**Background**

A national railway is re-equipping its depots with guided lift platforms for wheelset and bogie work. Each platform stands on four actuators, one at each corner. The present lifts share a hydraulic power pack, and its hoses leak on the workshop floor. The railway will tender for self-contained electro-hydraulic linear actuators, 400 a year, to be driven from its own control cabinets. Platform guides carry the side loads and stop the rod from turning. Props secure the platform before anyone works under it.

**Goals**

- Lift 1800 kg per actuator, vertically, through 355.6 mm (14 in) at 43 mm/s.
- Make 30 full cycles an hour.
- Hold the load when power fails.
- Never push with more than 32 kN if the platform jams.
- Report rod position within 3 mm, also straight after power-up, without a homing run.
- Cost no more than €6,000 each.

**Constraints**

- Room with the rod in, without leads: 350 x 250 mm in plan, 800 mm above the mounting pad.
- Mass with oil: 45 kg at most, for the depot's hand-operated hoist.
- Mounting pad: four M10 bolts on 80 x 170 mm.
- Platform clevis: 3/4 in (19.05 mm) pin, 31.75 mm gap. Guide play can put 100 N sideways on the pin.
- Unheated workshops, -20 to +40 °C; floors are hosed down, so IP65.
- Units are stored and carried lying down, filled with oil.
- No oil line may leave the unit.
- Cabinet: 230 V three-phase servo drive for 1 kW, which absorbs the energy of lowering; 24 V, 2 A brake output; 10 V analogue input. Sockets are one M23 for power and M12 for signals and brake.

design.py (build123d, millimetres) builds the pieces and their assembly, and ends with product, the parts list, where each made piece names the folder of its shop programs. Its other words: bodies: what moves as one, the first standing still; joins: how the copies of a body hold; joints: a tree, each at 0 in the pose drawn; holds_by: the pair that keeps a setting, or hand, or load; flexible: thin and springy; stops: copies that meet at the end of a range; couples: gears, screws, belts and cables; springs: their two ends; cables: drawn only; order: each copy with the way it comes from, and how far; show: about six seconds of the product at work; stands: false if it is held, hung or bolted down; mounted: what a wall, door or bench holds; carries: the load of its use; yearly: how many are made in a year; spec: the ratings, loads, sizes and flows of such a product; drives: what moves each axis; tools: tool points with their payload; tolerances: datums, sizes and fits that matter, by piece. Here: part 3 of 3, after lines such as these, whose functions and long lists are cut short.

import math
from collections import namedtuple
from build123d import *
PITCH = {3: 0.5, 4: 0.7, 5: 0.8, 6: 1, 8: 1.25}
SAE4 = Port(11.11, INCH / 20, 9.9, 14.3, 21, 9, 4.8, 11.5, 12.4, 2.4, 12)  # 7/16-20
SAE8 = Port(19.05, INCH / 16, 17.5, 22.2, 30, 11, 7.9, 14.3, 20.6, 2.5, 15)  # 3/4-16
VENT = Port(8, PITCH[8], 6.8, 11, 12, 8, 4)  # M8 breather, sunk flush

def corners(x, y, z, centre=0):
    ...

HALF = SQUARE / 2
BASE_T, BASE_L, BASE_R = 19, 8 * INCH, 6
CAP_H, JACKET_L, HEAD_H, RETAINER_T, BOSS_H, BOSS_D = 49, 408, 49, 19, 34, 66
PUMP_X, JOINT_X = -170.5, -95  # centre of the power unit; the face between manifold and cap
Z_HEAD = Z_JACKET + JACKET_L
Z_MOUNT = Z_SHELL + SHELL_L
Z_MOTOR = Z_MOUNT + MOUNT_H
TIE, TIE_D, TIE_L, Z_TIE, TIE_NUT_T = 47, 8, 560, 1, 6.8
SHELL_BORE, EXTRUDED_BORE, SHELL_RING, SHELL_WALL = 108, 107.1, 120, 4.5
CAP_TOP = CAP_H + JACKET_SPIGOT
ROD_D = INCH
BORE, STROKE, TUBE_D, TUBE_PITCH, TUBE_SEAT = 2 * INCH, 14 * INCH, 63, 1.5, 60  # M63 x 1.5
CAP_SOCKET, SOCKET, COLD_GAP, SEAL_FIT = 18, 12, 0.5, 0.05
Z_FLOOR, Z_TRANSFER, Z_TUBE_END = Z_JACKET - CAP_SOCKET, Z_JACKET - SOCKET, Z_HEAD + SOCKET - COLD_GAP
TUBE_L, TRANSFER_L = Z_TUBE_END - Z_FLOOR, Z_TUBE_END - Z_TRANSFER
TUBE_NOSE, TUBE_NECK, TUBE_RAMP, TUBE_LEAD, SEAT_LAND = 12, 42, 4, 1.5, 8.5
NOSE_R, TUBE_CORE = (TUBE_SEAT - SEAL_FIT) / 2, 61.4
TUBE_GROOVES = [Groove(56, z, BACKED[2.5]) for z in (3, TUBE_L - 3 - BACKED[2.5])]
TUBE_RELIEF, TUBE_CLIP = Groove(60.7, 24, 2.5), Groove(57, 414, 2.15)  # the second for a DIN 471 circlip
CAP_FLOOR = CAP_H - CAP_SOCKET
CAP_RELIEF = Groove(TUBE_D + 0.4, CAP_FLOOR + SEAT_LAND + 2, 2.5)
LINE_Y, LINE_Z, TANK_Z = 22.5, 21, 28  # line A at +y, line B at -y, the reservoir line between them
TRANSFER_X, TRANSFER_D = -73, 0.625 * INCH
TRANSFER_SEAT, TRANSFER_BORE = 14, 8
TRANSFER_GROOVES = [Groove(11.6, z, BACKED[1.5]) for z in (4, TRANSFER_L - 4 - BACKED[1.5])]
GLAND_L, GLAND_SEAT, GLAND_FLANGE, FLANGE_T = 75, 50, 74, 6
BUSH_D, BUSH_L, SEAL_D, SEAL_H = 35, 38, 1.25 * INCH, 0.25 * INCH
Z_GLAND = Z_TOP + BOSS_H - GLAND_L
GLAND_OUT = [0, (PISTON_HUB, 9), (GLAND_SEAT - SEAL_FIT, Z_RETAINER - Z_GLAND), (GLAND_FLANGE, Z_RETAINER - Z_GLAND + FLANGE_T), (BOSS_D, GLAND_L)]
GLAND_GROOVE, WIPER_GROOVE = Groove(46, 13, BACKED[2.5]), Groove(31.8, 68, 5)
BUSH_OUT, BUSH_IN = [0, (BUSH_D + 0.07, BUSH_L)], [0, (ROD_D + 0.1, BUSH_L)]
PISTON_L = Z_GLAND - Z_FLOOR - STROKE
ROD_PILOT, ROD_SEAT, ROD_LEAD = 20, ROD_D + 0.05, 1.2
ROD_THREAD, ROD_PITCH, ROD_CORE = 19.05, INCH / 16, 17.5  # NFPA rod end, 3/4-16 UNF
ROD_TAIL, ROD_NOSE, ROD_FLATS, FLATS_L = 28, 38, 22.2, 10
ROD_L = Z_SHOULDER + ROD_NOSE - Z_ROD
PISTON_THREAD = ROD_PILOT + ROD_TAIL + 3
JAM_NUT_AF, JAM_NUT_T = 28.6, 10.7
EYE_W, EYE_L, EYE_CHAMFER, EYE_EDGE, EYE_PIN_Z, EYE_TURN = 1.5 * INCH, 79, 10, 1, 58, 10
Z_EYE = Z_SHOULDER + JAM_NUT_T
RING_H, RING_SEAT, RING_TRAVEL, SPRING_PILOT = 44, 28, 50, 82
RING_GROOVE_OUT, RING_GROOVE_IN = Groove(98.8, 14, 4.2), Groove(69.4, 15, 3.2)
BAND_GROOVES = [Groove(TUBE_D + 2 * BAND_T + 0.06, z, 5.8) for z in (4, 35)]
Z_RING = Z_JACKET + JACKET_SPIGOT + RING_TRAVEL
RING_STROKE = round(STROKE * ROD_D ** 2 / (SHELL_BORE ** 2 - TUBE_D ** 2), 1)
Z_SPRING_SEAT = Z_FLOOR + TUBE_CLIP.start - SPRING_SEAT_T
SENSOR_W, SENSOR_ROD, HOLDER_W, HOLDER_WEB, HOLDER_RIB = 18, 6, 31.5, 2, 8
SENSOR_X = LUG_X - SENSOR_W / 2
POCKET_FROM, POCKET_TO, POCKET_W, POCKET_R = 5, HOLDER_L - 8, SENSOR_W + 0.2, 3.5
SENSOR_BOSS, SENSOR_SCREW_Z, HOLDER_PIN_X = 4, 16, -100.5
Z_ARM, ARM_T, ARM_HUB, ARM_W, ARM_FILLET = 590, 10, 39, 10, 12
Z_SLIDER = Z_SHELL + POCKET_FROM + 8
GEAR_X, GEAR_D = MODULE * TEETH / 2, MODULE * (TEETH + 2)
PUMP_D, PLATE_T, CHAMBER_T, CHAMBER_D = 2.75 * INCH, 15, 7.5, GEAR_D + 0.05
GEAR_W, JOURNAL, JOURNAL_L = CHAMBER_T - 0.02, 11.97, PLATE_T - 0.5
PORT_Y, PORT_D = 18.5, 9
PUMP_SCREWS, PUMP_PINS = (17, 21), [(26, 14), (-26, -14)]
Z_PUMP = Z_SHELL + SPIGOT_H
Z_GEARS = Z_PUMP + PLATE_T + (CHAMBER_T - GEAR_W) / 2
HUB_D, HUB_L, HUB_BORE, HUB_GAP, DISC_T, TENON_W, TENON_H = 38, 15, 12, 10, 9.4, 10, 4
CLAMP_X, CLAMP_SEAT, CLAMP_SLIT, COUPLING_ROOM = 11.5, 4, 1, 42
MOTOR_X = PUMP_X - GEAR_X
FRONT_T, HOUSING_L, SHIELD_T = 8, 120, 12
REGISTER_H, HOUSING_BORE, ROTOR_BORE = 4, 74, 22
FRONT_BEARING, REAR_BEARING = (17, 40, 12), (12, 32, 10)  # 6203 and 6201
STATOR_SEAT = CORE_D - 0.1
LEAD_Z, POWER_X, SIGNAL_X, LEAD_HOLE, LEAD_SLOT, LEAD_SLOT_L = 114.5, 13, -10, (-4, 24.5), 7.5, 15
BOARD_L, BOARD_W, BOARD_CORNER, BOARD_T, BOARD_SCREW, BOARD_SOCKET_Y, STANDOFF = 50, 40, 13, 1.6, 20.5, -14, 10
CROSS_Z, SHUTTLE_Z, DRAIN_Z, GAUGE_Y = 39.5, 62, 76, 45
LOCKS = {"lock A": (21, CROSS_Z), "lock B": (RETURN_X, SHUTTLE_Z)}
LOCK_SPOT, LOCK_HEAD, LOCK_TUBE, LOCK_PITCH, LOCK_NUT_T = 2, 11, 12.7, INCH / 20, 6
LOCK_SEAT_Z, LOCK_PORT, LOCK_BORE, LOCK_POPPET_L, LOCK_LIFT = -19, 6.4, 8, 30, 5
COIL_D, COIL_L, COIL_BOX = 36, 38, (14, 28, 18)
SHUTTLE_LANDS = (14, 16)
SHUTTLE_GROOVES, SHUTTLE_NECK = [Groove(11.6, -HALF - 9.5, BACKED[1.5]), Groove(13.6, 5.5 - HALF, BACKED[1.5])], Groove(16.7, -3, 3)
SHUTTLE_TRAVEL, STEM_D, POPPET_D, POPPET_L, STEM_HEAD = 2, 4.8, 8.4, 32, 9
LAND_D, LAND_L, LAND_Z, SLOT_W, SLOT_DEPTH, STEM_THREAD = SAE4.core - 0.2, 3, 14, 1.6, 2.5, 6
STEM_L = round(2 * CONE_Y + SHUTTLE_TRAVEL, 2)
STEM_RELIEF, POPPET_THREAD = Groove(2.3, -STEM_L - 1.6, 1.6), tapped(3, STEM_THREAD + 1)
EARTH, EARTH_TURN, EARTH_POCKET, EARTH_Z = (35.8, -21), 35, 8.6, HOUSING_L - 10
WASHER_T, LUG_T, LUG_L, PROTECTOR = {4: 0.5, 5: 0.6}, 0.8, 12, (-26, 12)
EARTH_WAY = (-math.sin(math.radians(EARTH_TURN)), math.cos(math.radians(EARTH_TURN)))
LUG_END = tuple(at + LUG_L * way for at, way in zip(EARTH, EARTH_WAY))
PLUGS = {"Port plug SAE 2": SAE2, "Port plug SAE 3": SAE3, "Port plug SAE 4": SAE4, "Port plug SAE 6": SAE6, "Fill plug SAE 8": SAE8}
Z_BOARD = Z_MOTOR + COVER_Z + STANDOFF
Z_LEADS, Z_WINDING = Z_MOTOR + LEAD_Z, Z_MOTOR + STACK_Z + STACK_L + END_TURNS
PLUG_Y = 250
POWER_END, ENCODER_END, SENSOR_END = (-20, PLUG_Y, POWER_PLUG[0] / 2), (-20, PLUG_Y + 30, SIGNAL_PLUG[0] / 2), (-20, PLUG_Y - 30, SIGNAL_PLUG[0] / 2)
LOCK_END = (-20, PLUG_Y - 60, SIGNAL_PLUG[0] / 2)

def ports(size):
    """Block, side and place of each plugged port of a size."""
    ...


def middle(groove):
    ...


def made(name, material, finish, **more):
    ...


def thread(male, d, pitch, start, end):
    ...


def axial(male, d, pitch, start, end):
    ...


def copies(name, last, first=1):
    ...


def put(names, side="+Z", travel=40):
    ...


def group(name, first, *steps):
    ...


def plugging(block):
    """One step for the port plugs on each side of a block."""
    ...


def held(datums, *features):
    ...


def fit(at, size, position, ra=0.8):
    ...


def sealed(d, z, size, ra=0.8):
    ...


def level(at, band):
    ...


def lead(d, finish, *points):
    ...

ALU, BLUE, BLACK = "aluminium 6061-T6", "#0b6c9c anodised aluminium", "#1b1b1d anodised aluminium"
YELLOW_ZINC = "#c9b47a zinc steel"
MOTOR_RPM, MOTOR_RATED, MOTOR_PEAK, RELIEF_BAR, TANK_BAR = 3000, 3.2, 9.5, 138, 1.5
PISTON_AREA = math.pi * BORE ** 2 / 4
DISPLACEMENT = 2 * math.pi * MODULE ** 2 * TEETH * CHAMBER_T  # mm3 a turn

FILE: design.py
PUMP_FRICTION, SEAL_FRICTION, SLIP = 0.15, 0.03, 0.03  # at the rated 95 bar, with ISO VG 46 oil at 60 C
FORCE = int((1 - PUMP_FRICTION) * (1 - SEAL_FRICTION) * 2000 * math.pi * MOTOR_RATED / DISPLACEMENT * PISTON_AREA / 100) * 100
PEAK_FORCE = round(RELIEF_BAR / 10 * PISTON_AREA, -2)
SPEED = int((1 - SLIP) * DISPLACEMENT * MOTOR_RPM / 60 / PISTON_AREA)
PAYLOAD = 1800
PUMP_A, PUMP_B, RESERVOIR = [PUMP_X, -PORT_Y, Z_PUMP + 6], [PUMP_X, PORT_Y, Z_PUMP + 6], [PUMP_X + 20, 0, Z_MOUNT - 25]
X_POWER, X_SIGNAL = MOTOR_X + POWER_X, MOTOR_X + SIGNAL_X
COIL_Y = HALF - LOCK_SPOT + LOCK_HEAD + COIL_L / 2
(X_COIL_A, Z_COIL_A), (X_COIL_B, Z_COIL_B) = ((PUMP_X + x, BASE_T + z - COIL_BOX[1]) for x, z in LOCKS.values())
LOCK_VALVE = "poppet valve cartridge, size 08, two-way, normally closed, blocks nose to side, 210 bar 23 l/min"
PTFE = {"material": "PTFE", "finish": "white plastic", "flexible": True}
LOCKS_OPEN, LOCKS_SHUT = dict.fromkeys(LOCKS, LOCK_LIFT), dict.fromkeys(LOCKS, 0)

product = {
    "name": "Electro-hydraulic linear actuator",
    "yearly": 400,
    "pieces": {
        **made("Base flange", "mild steel S235", "blackened steel", threads=[thread(False, TIE_D, PITCH[TIE_D], (x, y, z), (x, y, 0)) for x, y, z in corners(TIE, TIE, BASE_T)]),
        **made("Cylinder cap", ALU, BLUE, threads=[axial(False, TUBE_D, TUBE_PITCH, CAP_TOP, CAP_RELIEF.start + CAP_RELIEF.width)]),
        **made("Cylinder head", ALU, BLUE),
        **made("Gland retainer", ALU, BLUE),
        **made("Cylinder jacket", "aluminium 6063-T6", "aluminium"),
        **made("Cylinder tube", "structural steel S355", "nickel", inside="steel", threads=[axial(True, TUBE_D, TUBE_PITCH, TUBE_NOSE, TUBE_RELIEF.start)]),
        **made("Transfer tube", ALU, BLUE),
        **made("Gland", ALU, BLUE),
        **made("Rod bush", "phosphor bronze", "bronze"),
        **made("Piston", "aluminium 7075-T6", "aluminium", threads=[axial(False, ROD_THREAD, ROD_PITCH, PISTON_L - ROD_PILOT, PISTON_L - PISTON_THREAD)]),
        **made("Piston rod", "hardened shaft steel", "chrome", threads=[axial(True, ROD_THREAD, ROD_PITCH, 0, ROD_TAIL - 3), axial(True, ROD_THREAD, ROD_PITCH, ROD_L, ROD_L - ROD_NOSE + 3)]),
        **made("Rod eye", "steel C45", "#4a4a48 blackened steel", threads=[axial(False, ROD_THREAD, ROD_PITCH, 0, 31)]),
        **made("Compensator piston", ALU, "aluminium"),
        **made("Compensator spring", "spring steel", "steel"),
        **made("Spring seat", ALU, "aluminium"),
        **made("Sensor arm", ALU, BLUE),
        **made("Sensor holder", ALU, BLUE),
        **made("Manifold", ALU, BLUE, threads=[thread(False, SAE8.thread, SAE8.pitch, *[(0, HALF - depth, SHUTTLE_Z) for depth in (SAE8.seal_depth, SAE8.full)])]),
        **made("Manifold foot", ALU, BLUE),
        **made("Shuttle body", "alloy steel 42CrMo4", "blackened steel", threads=[axial(True, SAE8.thread, SAE8.pitch, -SAE8.reach, SHUTTLE_NECK.start)]),
        **made("Shuttle stem", "alloy steel 42CrMo4", "steel", threads=[axial(True, 3, PITCH[3], STEM_RELIEF.start, -STEM_L - STEM_THREAD)]),
        **made("Shuttle poppet", "alloy steel 42CrMo4", "steel", threads=[axial(False, 3, PITCH[3], 0, STEM_THREAD + 1)]),
        **made("Pump port plate", "ductile iron", "steel"),
        **made("Pump gear plate", "ductile iron", "steel"),
        **made("Pump cover plate", "ductile iron", "steel"),
        **made("Drive gear", "case-hardening steel 16MnCr5", "steel"),
        **made("Idler gear", "case-hardening steel 16MnCr5", "steel"),
        **made("Reservoir shell", "aluminium 6063-T6", "aluminium"),
        **made("Motor mount", ALU, BLUE),
        **made("Motor flange", ALU, BLACK),
        **made("Motor housing", "aluminium 6063-T6", BLACK, threads=[thread(False, 4, PITCH[4], (*EARTH, EARTH_Z), (*EARTH, EARTH_Z - 8))]),
        **made("Motor shield", ALU, BLACK),
        **made("Motor shaft", "stainless steel 303", "stainless steel"),
        **made("Encoder cover", "PBT-GF30", "#1b1b1d plastic"),
        **made("Cover gasket", "rubber NBR", "black rubber"),
        **made("Encoder board", "FR4", "green"),
        "Tie rod": {"bought": f"ROD M{TIE_D}x{TIE_L}", "material": "alloy steel 42CrMo4", "finish": "blackened steel"},  # grade B7
        "Tie rod washer": {"bought": "ISO7089 M8", "finish": YELLOW_ZINC},
        "Tie rod nut": {"bought": "full-height nylon-insert nut ISO 7040 M8, class 10", "material": "steel", "finish": YELLOW_ZINC,
                        "threads": [axial(False, TIE_D, PITCH[TIE_D], 0, TIE_NUT_T)]},
        "Jam nut": {"bought": "hex jam nut 3/4-16 UNF", "material": "steel", "finish": YELLOW_ZINC, "threads": [axial(False, ROD_THREAD, ROD_PITCH, 0, JAM_NUT_T)]},
        "Block dowel": {"bought": "ISO2338 6x16"},
        "Pump dowel": {"bought": "ISO2338 4x45"},
        "Holder dowel": {"bought": "ISO2338 4x8"},
        "Manifold bolt": {"bought": "ISO4762 M8x90", "finish": "blackened steel"},
        "Foot screw": {"bought": "ISO4762 M5x20", "finish": "zinc steel"},
        "Pump screw": {"bought": "ISO4762 M6x50", "finish": "blackened steel"},
        "Reservoir screw": {"bought": "ISO4762 M6x140"},
        "Motor screw": {"bought": "ISO4762 M5x20", "finish": "zinc steel"},
        "Shield screw": {"bought": "ISO4762 M4x20", "finish": "blackened steel"},
        "Flange screw": {"bought": "ISO4762 M4x12"},
        "Bearing circlip": {"bought": "internal circlip DIN 472, 32 x 1.2", "material": "spring steel", "flexible": True},
        "Cover screw": {"bought": "ISO4762 M3x10", "finish": "blackened steel"},
        "Bleed screw": {"bought": "ISO4762 M4x8", "finish": "blackened steel"},
        "Bleed seal": {"bought": "bonded sealing washer M4, 7 x 1", "material": "steel", "finish": "zinc steel"},
        "Level screw": {"bought": "ISO4762 M4x8", "finish": "blackened steel"},
        "Level seal": {"bought": "bonded sealing washer M4, 7 x 1", "material": "steel", "finish": "zinc steel"},
        "Tube circlip": {"bought": "external circlip DIN 471, 60 x 2", "material": "spring steel", "flexible": True},
        "Earth screw": {"bought": "ISO4762 M4x8"},
        "Earth lug": {"bought": "crimp ring terminal M4, 0.5 to 1.5 mm2", "material": "copper", "finish": "tin"},
        # The serrated washers bite through the anodising, and bond shield, flange and actuator to the earthed housing.
        "Earth lock washer": {"bought": "serrated lock washer DIN 6798 A 4.3", "material": "spring steel"},
        "Motor lock washer": {"bought": "serrated lock washer DIN 6798 A 5.3", "material": "spring steel"},
        "Thermal protector": {"bought": "bimetal thermal protector, opens at 130 C, 250 V 2.5 A", "material": "steel", "grams": 2},
        "Holder screw": {"bought": "ISO7380 M3x25", "finish": "stainless steel"},
        "Sensor screw": {"bought": "ISO7380 M3x6"},
        "Board screw": {"bought": "ISO7380 M3x6"},
        "Rod set screw": {"bought": "ISO4026 M5x6"},
        "Hub clamp screw": {"bought": "ISO4762 M4x12"},
        "Slider nut": {"bought": "ISO4032 M4", "finish": "stainless steel"},
        "Shaft key": {"bought": "parallel key DIN 6885 A 4x4x12", "material": "steel"},
        "Shell O-ring": {"bought": "ORING 112x2.5", "material": "rubber NBR"},
        "Port O-ring": {"bought": "ORING 13x2", "material": "rubber NBR"},
        # O-rings under line pressure are of 90 Shore A; each radial one has a back-up ring.
        "Tube O-ring": {"bought": "ORING 56x2.5", "material": "rubber NBR"},
        "Transfer O-ring": {"bought": "ORING 11.5x1.5", "material": "rubber NBR"},
        "Gland O-ring": {"bought": "ORING 46x2.5", "material": "rubber NBR"},
        "Shuttle nose O-ring": {"bought": "ORING 11.5x1.5", "material": "rubber NBR"},
        "Shuttle cage O-ring": {"bought": "ORING 13.5x1.5", "material": "rubber NBR"},
        "Shuttle head O-ring": {"bought": "ORING 16.4x2.2", "material": "rubber NBR"},
        "Tube back-up ring": {"bought": "split back-up ring 56 x 60 x 1.4", **PTFE},
        "Transfer back-up ring": {"bought": "split back-up ring 11.6 x 14 x 1", **PTFE},
        "Gland back-up ring": {"bought": "split back-up ring 46 x 50 x 1.4", **PTFE},
        "Shuttle nose back-up ring": {"bought": "split back-up ring 11.6 x 14 x 1", **PTFE},
        "Shuttle cage back-up ring": {"bought": "split back-up ring 13.6 x 16 x 1", **PTFE},
        "Compensator outer O-ring": {"bought": "ORING 98.5x3.5", "material": "rubber NBR"},
        "Compensator inner O-ring": {"bought": "ORING 65x2.5", "material": "rubber NBR"},
        "Outer glide ring": {"bought": "glide ring seal for a 108 bore, 4.2 groove", **PTFE},
        "Inner glide ring": {"bought": "glide ring seal for a 63 rod, 3.2 groove", **PTFE},
        "Guide band": {"bought": "split guide band 5.6 x 1.5 for a 63 rod", **PTFE},
        "Rod seal": {"bought": "U-cup rod seal for a 1 in rod, 1/8 in section, 90 Shore A", "material": "rubber NBR", "finish": "black rubber"},
        "Rod wiper": {"bought": "rod wiper seal 25.4 x 31.8 x 4.8", "material": "rubber NBR", "finish": "black rubber"},
        "Piston seal": {"bought": "double-acting piston seal for a 2 in bore, with anti-extrusion rings", "material": "rubber NBR", "finish": "black rubber"},
        "Shaft seal": {"bought": "radial shaft seal 12 x 22 x 7, pressure type for 5 bar", "material": "rubber NBR", "finish": "black rubber"},
        "Wear ring": {"bought": "split wear ring for a 2 in bore", "material": "PTFE", "finish": "brown plastic", "flexible": True},
        "Pump bush": {"bought": "PTFE-lined plain bush 12 x 14 x 12", "material": "bronze", "finish": "bronze"},
        **{name: {"bought": f"hollow hex O-ring boss plug {name[-5:]}", "material": "steel", "finish": "zinc steel" if size is SAE8 else YELLOW_ZINC,
                  "threads": [axial(True, size.thread, size.pitch, 0, -size.reach)]} for name, size in PLUGS.items()},
        "Expander plug": {"bought": "expander sealing plug for an 8.5 hole", "material": "steel"},
        "Breather": {"bought": "hollow hex sintered breather vent M8", "material": "brass", "finish": "brass", "threads": [axial(True, VENT.thread, VENT.pitch, 0, -VENT.reach)]},
        "Relief valve": {"bought": f"relief valve cartridge, size 08, set to {RELIEF_BAR} bar", "material": "steel", "finish": "zinc steel", "grams": 85,
                         "threads": [axial(True, SAE8.thread, SAE8.pitch, 0, -SAE8.reach)]},
        "Lock valve": {"bought": LOCK_VALVE, "material": "steel", "finish": "zinc steel", "grams": 95,
                       "threads": [axial(True, SAE8.thread, SAE8.pitch, 0, -SAE8.reach),
                                   axial(True, LOCK_TUBE, LOCK_PITCH, LOCK_HEAD + COIL_L + LOCK_NUT_T + 1, LOCK_HEAD + COIL_L - 3)]},
        "Lock poppet": {"bought": LOCK_VALVE, "material": "steel", "finish": "steel", "grams": 12},
        "Lock coil": {"bought": "solenoid coil 24 V 15 W for a size 08 cartridge, with suppressor diode and terminal box", "material": "steel", "finish": "black plastic", "grams": 160},
        "Coil nut": {"bought": "coil nut 1/2-20 UNF", "material": "steel", "finish": "zinc steel", "threads": [axial(False, LOCK_TUBE, LOCK_PITCH, 0, LOCK_NUT_T)]},
        "Charging valve": {"bought": "self-sealing test and charging coupling M16 x 2 with check valve and cap, SAE 4 stud", "material": "steel", "finish": "zinc steel",
                           "threads": [axial(True, SAE4.thread, SAE4.pitch, 0, -SAE4.reach)]},
        "Coupling hub": {"bought": "Oldham coupling clamp hub, size 38, bore 12 with keyway", "material": "steel", "finish": "steel",
                         "threads": [thread(False, 4, PITCH[4], (CLAMP_X, -CLAMP_SLIT / 2, HUB_L / 2), (CLAMP_X, -13, HUB_L / 2))]},
        "Coupling disc": {"bought": "Oldham coupling disc, size 38, 28 N m", "material": "acetal (POM)", "finish": "white plastic"},
        "Motor stator": {"bought": "frameless brushless servo motor 76 x 70, 230 V 1000 W 3.2 N m 3000 rpm", "material": "steel", "finish": "copper", "grams": 1250},
        "Motor rotor": {"bought": "frameless brushless servo motor 76 x 70, 230 V 1000 W 3.2 N m 3000 rpm", "material": "steel", "finish": "steel", "grams": 500},
        "Front bearing inner": {"bought": "BEARING 6203"},  # both bearings are sealed, 2RS
        "Front bearing outer": {"bought": "BEARING 6203"},
        "Rear bearing inner": {"bought": "BEARING 6201"},
        "Rear bearing outer": {"bought": "BEARING 6201"},
        "Wave washer": {"bought": "wave spring washer for a 40 mm bearing seat, 80 N", "material": "spring steel", "flexible": True, "grams": 1},
        "Encoder magnet": {"bought": "MAGNET 6x3"},  # magnetised across its diameter
        "Standoff": {"bought": "hex standoff M3 x 10, male-female", "material": "brass", "finish": "brass",
                     "threads": [axial(True, 3, 0.5, 0, -6), axial(False, 3, 0.5, STANDOFF, STANDOFF - 7)]},
        "Position sensor": {"bought": "linear potentiometer, 360 mm travel, 5 kohm 10 V", "material": "aluminium", "finish": BLACK, "grams": 210,
                            "threads": [thread(False, 3, 0.5, *[(x - SENSOR_W / 2, 0, SENSOR_SCREW_Z - POCKET_FROM) for x in (0, 5)])]},
        "Sensor slider": {"bought": "linear potentiometer, 360 mm travel, 5 kohm 10 V", "material": "stainless steel", "finish": "stainless steel", "grams": 105,
                          "threads": [axial(True, 4, PITCH[4], Z_ARM - Z_SLIDER, Z_ARM - Z_SLIDER + ARM_T + 5)]},
        "Power cable gland": {"bought": "GLAND M16", "finish": "black plastic"},
        "Signal cable gland": {"bought": "GLAND M12", "finish": "black plastic"},
        "Power plug": {"bought": "M23 keyed power plug, 3 phases, earth and 4 signal poles, 630 V 28 A", "material": "zinc", "finish": "nickel", "grams": 110},
        "Encoder plug": {"bought": "M12 keyed plug, 17 poles, 30 V 1.5 A", "material": "zinc", "finish": "nickel", "grams": 30},
        "Sensor plug": {"bought": "M12 keyed plug, 4 poles, 30 V 2 A", "material": "zinc", "finish": "nickel", "grams": 30},
        "Lock plug": {"bought": "M12 keyed plug, B-coded, 3 poles, 30 V 4 A", "material": "zinc", "finish": "nickel", "grams": 30},
    },
    # The drive gear turns with the rotor, but floats sideways and endwise on the Oldham coupling
    "bodies": {
        "frame": ["Base flange-1"],
        "rod": ["Piston-1", "Piston seal-1", *copies("Wear ring", 2), "Piston rod-1", *copies("Rod set screw", 2), "Jam nut-1", "Rod eye-1",
                "Sensor arm-1", "Sensor slider-1", "Slider nut-1"],
        "rotor": ["Motor shaft-1", "Motor rotor-1", "Front bearing inner-1", "Rear bearing inner-1", "Encoder magnet-1", *copies("Coupling hub", 2),
                  *copies("Hub clamp screw", 2), *copies("Shaft key", 2), "Coupling disc-1", "Drive gear-1"],
        "idler": ["Idler gear-1"],
        "shuttle": ["Shuttle stem-1", "Shuttle poppet-1"],
        "compensator": ["Compensator piston-1", "Compensator outer O-ring-1", "Compensator inner O-ring-1", "Outer glide ring-1", "Inner glide ring-1", *copies("Guide band", 2)],
        **{name: [f"Lock poppet-{k}"] for k, name in enumerate(LOCKS, 1)},
    },
    "joins": [
        *[[pin, "Base flange-1", "press"] for pin in copies("Block dowel", 2)],
        *[[pin, "Cylinder cap-1", "press"] for pin in copies("Block dowel", 4, 3)],
        *[[pin, "Manifold-1", "press"] for pin in [*copies("Pump dowel", 2), "Holder dowel-1"]],
        *[[bush, "Pump port plate-1", "press"] for bush in copies("Pump bush", 2)],
        *[[bush, "Pump cover plate-1", "press"] for bush in copies("Pump bush", 4, 3)],
        ["Rod bush-1", "Gland-1", "press"],
        ["Expander plug-1", "Cylinder head-1", "press"],  # it slips in and its pin then spreads it; drawn as set
        ["Shaft seal-1", "Motor mount-1", "press"],
        ["Front bearing inner-1", "Motor shaft-1", "press"],
        ["Rear bearing inner-1", "Motor shaft-1", "press"],
        ["Motor stator-1", "Motor housing-1", "press"],  # it drops into the housing heated to 150 C
        ["Coupling hub-1", "Drive gear-1", "clamp"],
        ["Coupling hub-2", "Motor shaft-1", "clamp"],
        ["Thermal protector-1", "Motor stator-1", "glue"],  # in its insulating cap, on the end turns
        ["Motor rotor-1", "Motor shaft-1", "glue"],
        ["Encoder magnet-1", "Motor shaft-1", "glue"],
    ],

    "joints": [
        # Only the load's pin keeps the round rod from turning; the sensor slider is no guide
        {"name": "stroke", "type": "slide", "on": "frame", "moves": "rod", "at": [0, 0, Z_GLAND], "axis": [0, 0, 1], "range": [0, STROKE]},
        {"name": "motor", "type": "hinge", "on": "frame", "moves": "rotor", "at": [MOTOR_X, 0, Z_MOTOR], "axis": [0, 0, 1]},
        {"name": "idler", "type": "hinge", "on": "frame", "moves": "idler", "at": [PUMP_X + GEAR_X, 0, Z_GEARS], "axis": [0, 0, 1]},
        {"name": "shuttle", "type": "slide", "on": "frame", "moves": "shuttle", "at": [PUMP_X, 0, BASE_T + SHUTTLE_Z], "axis": [0, -1, 0],
         "range": [0, SHUTTLE_TRAVEL], "holds_by": "load"},
        # Oil at 100 C lifts it by 15. No stop is there: overfilled, it goes on until the spring is solid
        {"name": "compensator", "type": "slide", "on": "frame", "moves": "compensator", "at": [0, 0, Z_RING], "axis": [0, 0, 1],
         "range": [-RING_TRAVEL, 15], "holds_by": "load"},
        *[{"name": name, "type": "slide", "on": "frame", "moves": name, "at": [PUMP_X + x, HALF, BASE_T + z], "axis": [0, 1, 0], "range": [0, LOCK_LIFT],
           "holds_by": [f"Lock valve-{k}", f"Lock poppet-{k}"]} for k, (name, (x, z)) in enumerate(LOCKS.items(), 1)],
    ],
    "stops": [
        {"joint": "stroke", "at": 0, "between": ["Piston-1", "Cylinder cap-1"]},
        {"joint": "stroke", "at": STROKE, "between": ["Piston-1", "Gland-1"]},
        {"joint": "shuttle", "at": 0, "between": ["Shuttle stem-1", "Shuttle body-1"]},
        {"joint": "shuttle", "at": SHUTTLE_TRAVEL, "between": ["Shuttle poppet-1", "Shuttle body-1"]},
        *[{"joint": name, "at": at, "between": [f"Lock poppet-{k}", f"Lock valve-{k}"]} for k, name in enumerate(LOCKS, 1) for at in (0, LOCK_LIFT)],
        {"joint": "compensator", "at": -RING_TRAVEL, "between": ["Compensator piston-1", "Cylinder cap-1"]},
    ],
    "couples": [{"follows": "idler", "drive": "motor", "ratio": -1, "between": ["Idler gear-1", "Drive gear-1"]}],
    "springs": [{"copy": "Compensator spring-1", "from": ["compensator", [0, 0, Z_RING + RING_SEAT]], "to": ["frame", [0, 0, Z_SPRING_SEAT]]}],
    # There is one controlled axis. The oil couples motor and rod at 0.89 mm a turn out and 1.19 in; they are listed as two drives
    # The stroke's figures are for pushing. Pulling gives three quarters of the force at four thirds of the speed
    # The two lock valves are the stroke's brake. They shut at rest, on a stop, a trip or a power cut; the drive takes up the load before it opens them.
    "drives": [
        {"joint": "motor", "by": ["Motor stator-1", "Motor rotor-1"], "rated": MOTOR_RATED, "peak": MOTOR_PEAK, "speed": 6 * MOTOR_RPM},
        {"joint": "stroke", "by": ["Cylinder tube-1", "Piston-1"], "rated": FORCE, "peak": PEAK_FORCE, "speed": SPEED, "brake": True},
    ],
    "tools": [{"on": "Rod eye-1", "at": [0, 0, Z_EYE + EYE_PIN_Z], "payload_kg": PAYLOAD}],  # a guided load
    # Rails, all from the drive cabinet, which also holds the fuses and the stop circuit:
    #   230 V three-phase from the servo drive, 4.5 A rated, 13.5 A peak: grey 4 x 0.75 mm2 lead, M23 plug, to U, V and W; earth core to the earth lug.
    #   24 V, 10 mA from the drive's overtemperature input: a pair in the same lead, to the thermal protector on the winding.
    #   24 V, 1.25 A from the drive's brake output, which the stop circuit cuts: 2 x 0.5 mm2 lead, M12 plug, to both lock coils in parallel
    #   5 V, 0.25 A from the drive's encoder input: black 14-core lead, M12 plug, to J1 of the encoder board, which returns A, B, I and the commutation tracks U, V, W as RS-422 pairs.
    #   10 V, 2 mA from the drive's analogue input: thin 3-core lead, M12 plug, to both ends and the wiper of the position sensor.
    # The volts in the plugs' names are their ratings. The signal cores are drawn as one strand
    "cables": [
        lead(8, "#a9aaa6 rubber", ((X_POWER, 35, Z_LEADS), "+Y"), ((X_POWER, 70, Z_LEADS), "+Y"), ((X_POWER + 10, PLUG_Y - 30, 220), (0.1, 0.35, -1)),
             ((X_POWER + 45, PLUG_Y, 70), (0.5, 0, -1)), (POWER_END, "+X")),
        *[lead(2.2, colour, ((X_POWER + dx, 35, Z_LEADS - 1), "-Y"), ((MOTOR_X + x, y, Z_WINDING), "-Z"))
          for colour, dx, x, y in (("brown plastic", -2.3, 9, 24), ("black plastic", 0, 14, 22), ("grey plastic", 2.3, 19, 20))],
        lead(2.2, "green plastic", ((X_POWER + 1.5, 35, Z_LEADS + 1.5), "-Y"), ((MOTOR_X + 25.5, 6, Z_LEADS + 4), (0.1, -1, 0)),
             ((MOTOR_X + LUG_END[0], LUG_END[1], Z_MOTOR + FRONT_T + EARTH_Z + WASHER_T[4] + 1.9), (-EARTH_WAY[0], -EARTH_WAY[1], 0))),
        *[lead(1, "white plastic", ((X_POWER - 1.5, 35, Z_LEADS + 1 + k), "-Y"), ((MOTOR_X, 26 + k, Z_WINDING + 2), "-X"),
               ((MOTOR_X + PROTECTOR[0] + 2.5 - k, PROTECTOR[1] + 3, Z_WINDING + 2), (-1, -1, 0))) for k in (0, 1.2)],
        lead(6, "black rubber", ((X_SIGNAL, 35, Z_LEADS), "+Y"), ((X_SIGNAL, 70, Z_LEADS), "+Y"), ((X_SIGNAL + 10, PLUG_Y, 220), (0.1, 0.35, -1)),
             ((X_SIGNAL + 45, PLUG_Y + 30, 70), (0.5, 0, -1)), (ENCODER_END, "+X")),
        lead(3, "black rubber", ((X_SIGNAL, 35, Z_LEADS), "-Y"), ((X_SIGNAL, LEAD_HOLE[1], Z_LEADS + 10.5), "+Z"), ((X_SIGNAL, LEAD_HOLE[1], Z_BOARD + 12), "+Z"),
             ((X_SIGNAL + 4, 5, Z_BOARD + 26), (0.25, -1, 0)), ((MOTOR_X, BOARD_SOCKET_Y, Z_BOARD + BOARD_T + 4), "-Z")),
        lead(4, "#77787a rubber", ((SENSOR_X + 4, SENSOR_W / 2, Z_HEAD - 10), "+Y"), ((SENSOR_X + 4, 25, Z_HEAD - 30), "-Z"), ((SENSOR_X, 65, 365), (-0.2, 1, -0.3)),
             ((X_POWER + 50, 170, 372), (-0.4, 1, 0)), ((X_POWER + 28, PLUG_Y - 5, 220), "-Z"), ((X_POWER + 50, PLUG_Y - 30, 60), (0.5, 0, -1)), (SENSOR_END, "+X")),
        lead(4, "black rubber", ((X_COIL_A, COIL_Y, Z_COIL_A), "-Z"), ((X_COIL_A + 14.5, COIL_Y, Z_COIL_A - 16), "+X"), ((X_COIL_B - 3, COIL_Y, Z_COIL_A), "+Z"),
             ((X_COIL_B - 3, COIL_Y, Z_COIL_B), "+Z")),
        lead(4, "black rubber", ((X_COIL_B + 3, COIL_Y, Z_COIL_B), "-Z"), ((X_COIL_B + 20, COIL_Y + 50, LOCK_END[2]), (0.5, 1, 0)), (LOCK_END, "+X")),
    ],
    # Thread lock goes on the set screws, pump screws, slider nut, shuttle stem, piston, tube and the tie rods' lower ends, and flange sealant on both ends
    # of the motor housing. Grease holds the face O-rings while they are fitted. None of these is drawn, nor the 1.6 l of oil
    # With the rod in and the locks open, the unit is filled under vacuum and plugged. Then 300 ml more are pumped in through the
    # charging valve, which shuts as the hose comes off, until the dip rod under the level screw has risen by 50.
    "order": [
        {"put": ["Base flange-1"]},
        put(copies("Block dowel", 2)),
        group("cap", "Cylinder cap-1", *plugging("cap"), put(copies("Block dowel", 4, 3), "-X"), put(copies("Port O-ring", 3), "-X"), put("Shell O-ring-1"),
              put("Charging valve-1", "+Y")),
        put("@cap"),
        group("tube", "Cylinder tube-1", put("Tube back-up ring-1", "-Z"), put("Tube O-ring-1", "-Z")),
        put("@tube"),  # 150 N m in a split clamp: 15 kN on the floor, against 11 kN on the tube's end at the relief pressure
        group("transfer tube", "Transfer tube-1", put("Transfer back-up ring-1", "-Z"), put("Transfer O-ring-1", "-Z"), put("Transfer back-up ring-2"), put("Transfer O-ring-2")),
        put("@transfer tube"),
        put(copies("Tie rod", 4), travel=90),
        put("Cylinder jacket-1", travel=520),
        group("compensator", "Compensator piston-1", put(["Compensator outer O-ring-1", "Compensator inner O-ring-1"], "-Z"),
              put(["Outer glide ring-1", "Inner glide ring-1"], "-Z"), put("Guide band-1", "-Z"), put("Guide band-2")),
        put("@compensator", travel=480),
        put("Compensator spring-1", travel=450),
        put("Spring seat-1", travel=120),  # pushed down with 195 N while the circlip goes on
        put("Tube circlip-1"),
        put("Tube back-up ring-2"),
        put("Tube O-ring-2"),
        group("piston", "Piston-1", put("Piston seal-1", "-Z", 50), put("Wear ring-1", "-Z"), put("Wear ring-2", travel=50), put("Piston rod-1", travel=60),
              put("Rod set screw-1", "+X")),
        put("@piston", travel=520),
        group("head", "Cylinder head-1", *plugging("head"), put("Expander plug-1", "-X"), put("Breather-1", "+X"), put("Bleed seal-1"), put("Bleed screw-1"),
              put("Shell O-ring-2", "-Z")),
        put("@head", travel=200),
        group("gland", "Gland-1", put("Rod seal-1", "-Z", 60), put("Rod bush-1", "-Z", 50), put("Rod wiper-1"), put("Gland back-up ring-1", "-Z"), put("Gland O-ring-1", "-Z")),
        put("@gland", travel=170),
        put("Gland retainer-1", travel=150),
        put(copies("Tie rod washer", 4)),
        put(copies("Tie rod nut", 4)),
        put("Level seal-1"),
        put("Level screw-1"),
        group("shuttle", "Shuttle body-1", put("Shuttle poppet-1", "+Y", 70), put("Shuttle stem-1", "-Y"), put(f"Port plug SAE 4-{len(ports(SAE4))}", "+Y"),
              put(["Shuttle head O-ring-1", "Shuttle cage O-ring-1", "Shuttle nose back-up ring-1"], "-Y", 100), put(["Shuttle cage back-up ring-1", "Shuttle nose O-ring-1"], "-Y")),
        group("manifold", "Manifold-1", *plugging("manifold"), put("Manifold foot-1", "-Z"), put(copies("Foot screw", 2), "-Z"),
              put("@shuttle", "+Y", 100), put(copies("Relief valve", 2), "-X"),
              *[put([f"Lock valve-{k}", f"Lock poppet-{k}"], "+Y") for k in (1, 2)], put(copies("Lock coil", 2), "+Y", 60), put(copies("Coil nut", 2), "+Y"),
              put([*copies("Pump dowel", 2), "Holder dowel-1"]), put([*copies("Port O-ring", 5, 4), "Shell O-ring-3"])),
        put("@manifold", "-X"),
        put(copies("Manifold bolt", 2), "-X", 170),
        group("sensor", "Sensor holder-1", put(["Position sensor-1", "Sensor slider-1"], "+X"), put("Sensor screw-1", "-X")),
        put("@sensor", travel=560),
        put(copies("Holder screw", 2), "-X"),
        group("port plate", "Pump port plate-1", put(copies("Pump bush", 2))),
        put("@port plate", travel=50),
        put("Pump gear plate-1"),
        put("Drive gear-1"),
        put("Idler gear-1"),
        group("cover plate", "Pump cover plate-1", put(copies("Pump bush", 4, 3))),
        put("@cover plate", travel=100),
        put(copies("Pump screw", 4), travel=60),
        put("Reservoir shell-1", travel=120),
        group("mount", "Motor mount-1", put(["Shaft seal-1", "Shell O-ring-4"], "-Z"), *plugging("mount")),
        put("@mount"),
        put(copies("Reservoir screw", 4), travel=160),
        {"put": ["Shaft key-1"], "path": [[0, 6, 0], [0, 0, 50]]},
        group("pump hub", "Coupling hub-1", put("Hub clamp screw-1", "+Y")),
        put("@pump hub", travel=50),  # its screw is tightened through the breather's hole
        put("Breather-2", "+Y"),
        put("Coupling disc-1"),
        group("rotor", "Motor shaft-1", put("Motor rotor-1", travel=130), put(["Front bearing inner-1", "Front bearing outer-1"], "-Z", 50),
              put(["Rear bearing inner-1", "Rear bearing outer-1"]), put("Encoder magnet-1")),
        group("stator", "Motor housing-1", put("Motor stator-1", travel=120), put("Thermal protector-1"), put("Power cable gland-1", "+Y"), put("Signal cable gland-1", "+Y"),
              put("Earth lock washer-1"), put("Earth lug-1"), put("Earth screw-1")),
        # The circlip is slipped over the shaft before the rear bearing is pressed on, and only sprung into its groove here
        group("shield", "Motor shield-1", put(copies("Standoff", 2)), put("@rotor", "-Z"), {"put": ["Bearing circlip-1"], "path": [[0, 0, -8], [-50, 0, 0]]}),
        group("motor", "Motor flange-1", put("Wave washer-1"), put("@stator"), put(copies("Earth lock washer", 5, 2), "-Z"), put(copies("Flange screw", 4), "-Z"),
              put("@shield", travel=160), put(copies("Earth lock washer", 9, 6)), put(copies("Shield screw", 4)),
              put("Encoder board-1"), put(copies("Board screw", 2)), put("Cover gasket-1"), put("Encoder cover-1"),
              put(copies("Cover screw", 4), travel=60), put("Shaft key-2", "-X"), put("Coupling hub-2", "-Z"), put("Hub clamp screw-2", "-X")),
        put("@motor"),
        put(copies("Motor lock washer", 4), travel=160),
        put(copies("Motor screw", 4), travel=160),
        put("Sensor arm-1", travel=80),
        put("Rod set screw-2", "+X"),
        put("Slider nut-1"),
        put("Jam nut-1", travel=50),
        put("Rod eye-1"),
        put(["Power plug-1", "Encoder plug-1", "Sensor plug-1", "Lock plug-1"], "+X"),
    ],
    "show": [
        {"move": LOCKS_OPEN, "seconds": 0.2},
        {"move": {"stroke": STROKE, "compensator": -RING_STROKE, "motor": 2160}, "seconds": 2.5},
        {"move": LOCKS_SHUT, "seconds": 0.3},
        {"move": {**LOCKS_OPEN, "shuttle": SHUTTLE_TRAVEL}, "seconds": 0.3},
        {"move": {"stroke": 0, "compensator": 0, "motor": 0}, "seconds": 2.5},
        {"move": {**LOCKS_SHUT, "shuttle": 0}, "seconds": 0.2},
    ],
    "tolerances": {
        "Pump gear plate": held([(30, 0, 0), (*PUMP_PINS[0], 4)], level((30, 0, CHAMBER_T), 0.005), *[fit((x, 0, 4), "H6", 0.015) for x in (GEAR_X, -GEAR_X)]),
        **{name: held([(30, 0, face), (*PUMP_PINS[0], 7)], *[fit((x, 0, 7), "H7", 0.015) for x in (GEAR_X, -GEAR_X)])
           for name, face in (("Pump port plate", PLATE_T), ("Pump cover plate", 0))},
        **{name: held([(9, 0, GEAR_W), (JOURNAL / 2, 0, -7)], level((9, 0, 0), 0.005), fit((JOURNAL / 2, 0, GEAR_W + 7), "h5", 0.01, 0.2),
                      fit((GEAR_D / 2, 0, GEAR_W / 2), "h5", 0.01, 0.4))
           for name in ("Drive gear", "Idler gear")},
        "Cylinder tube": held([(28, 0, 0)], fit((BORE / 2, 0, TUBE_L / 2), "H8", 0.1, 0.4), fit((TUBE_D / 2, 0, TUBE_L / 2), "h8", 0.1, 0.2),
                              *[sealed(2 * NOSE_R, z, "h7") for z in (10, TUBE_L - 12)], *[sealed(g.d, middle(g), "h9", 1.6) for g in TUBE_GROOVES]),
        "Transfer tube": held([(5.5, 0, 0)], *[sealed(TRANSFER_SEAT - SEAL_FIT, z, "h8") for z in (10, TRANSFER_L - 10)],
                              *[sealed(g.d, middle(g), "h9", 1.6) for g in TRANSFER_GROOVES]),
        "Cylinder cap": held([(-80, 40, CAP_H)], fit((TUBE_SEAT / 2, 0, CAP_FLOOR + 4), "H8", 0.1), fit((TRANSFER_X, -LINE_Y, CAP_H - 6), "H8", 0.2)),
        "Cylinder head": held([(-75, 10, 0)], fit((TUBE_SEAT / 2, 0, 6), "H8", 0.05), fit((GLAND_SEAT / 2, 0, HEAD_H - 8), "H8", 0.05), fit((TRANSFER_X, -LINE_Y, 6), "H8", 0.2)),
        "Piston rod": held([(10.5, 0, ROD_TAIL)], sealed(ROD_D, ROD_L / 2, "h7", 0.2)),  # over the chrome
        "Rod bush": held([(15, 0, 0)], sealed(BUSH_IN[1][0], BUSH_L / 2, "H7"), sealed(BUSH_OUT[1][0], BUSH_L / 2, "h7")),
        "Compensator piston": held([(40, 0, 0)], sealed(RING_GROOVE_OUT.d, middle(RING_GROOVE_OUT), "h9", 1.6),
                                   *[sealed(g.d, middle(g), "H9", 1.6) for g in (RING_GROOVE_IN, *BAND_GROOVES)]),
        "Shuttle body": held([(10.5, 0, 0)], *[sealed(d - SEAL_FIT, g.start - 1, "h8") for d, g in zip(SHUTTLE_LANDS, SHUTTLE_GROOVES)],
                             *[sealed(g.d, middle(g), "h9", 1.6) for g in SHUTTLE_GROOVES]),
        "Manifold": held([(-40, HALF, 50)], *[fit((0, y, SHUTTLE_Z), "H8", 0.1) for y in (-8, 7)], *[fit((x, 35, z), "H8", 0.1) for x, z in LOCKS.values()],
                         *[fit((-36, y, LINE_Z), "H8", 0.1) for y in (LINE_Y, -LINE_Y)]),
        "Motor housing": held([(40.5, 0, 0)], fit((STATOR_SEAT / 2, 0, HOUSING_L / 2), "JS7", 0.05)),
        "Cylinder jacket": held([(0, SHELL_RING / 2 + 1, JACKET_L)], fit((SHELL_BORE / 2, 0, JACKET_L / 2), "H8", 0.2, 0.4)),
        "Gland": held([(32, 0, GLAND_OUT[2][1])], fit((BUSH_D / 2, 0, BUSH_L / 2), "H7", 0.03), sealed(GLAND_SEAT - SEAL_FIT, 20, "h7"),
                      sealed(GLAND_GROOVE.d, middle(GLAND_GROOVE), "h9", 1.6)),
        "Motor flange": held([(40, 0, 0)], fit((FRONT_BEARING[1] / 2, 0, FRONT_T), "H7", 0.05)),
        "Motor shield": held([(40, 0, 0)], fit((REAR_BEARING[1] / 2, 0, -REGISTER_H), "H7", 0.03)),
    },
    "carries": [{"on": ["Rod eye-1"], "newtons": FORCE}],
    "stands": False,  # it works bolted down. Loose on a floor, its weight lies almost over the edge of the flange, and the foot catches it after 1 mm
    "mounted": ["Base flange-1"],
    "spec": {
        "grams": 37000,
        "volts": 230, "watts": 1000, "ip": 65, "rpm": MOTOR_RPM,
        "loads": [{"in": "Cylinder tube-1", "bar": RELIEF_BAR}, {"in": "Transfer tube-1", "bar": RELIEF_BAR}, {"in": "Reservoir shell-1", "bar": TANK_BAR}],
        "flows": [
            {"of": "oil", "bar": RELIEF_BAR, "in": PUMP_A, "out": [0, 0, Z_FLOOR - 3], "open": LOCKS_OPEN, "shut": LOCKS_SHUT, "bore": 5},
            {"of": "oil", "bar": RELIEF_BAR, "in": PUMP_B, "out": [(BORE + ROD_D) / 4, 0, Z_HEAD], "open": LOCKS_OPEN, "shut": LOCKS_SHUT, "bore": 4},
            {"of": "oil", "bar": TANK_BAR, "in": RESERVOIR, "out": [(SHELL_BORE + TUBE_D) / 4, 0, Z_RING - 15], "bore": 5},
        ],
    },
}
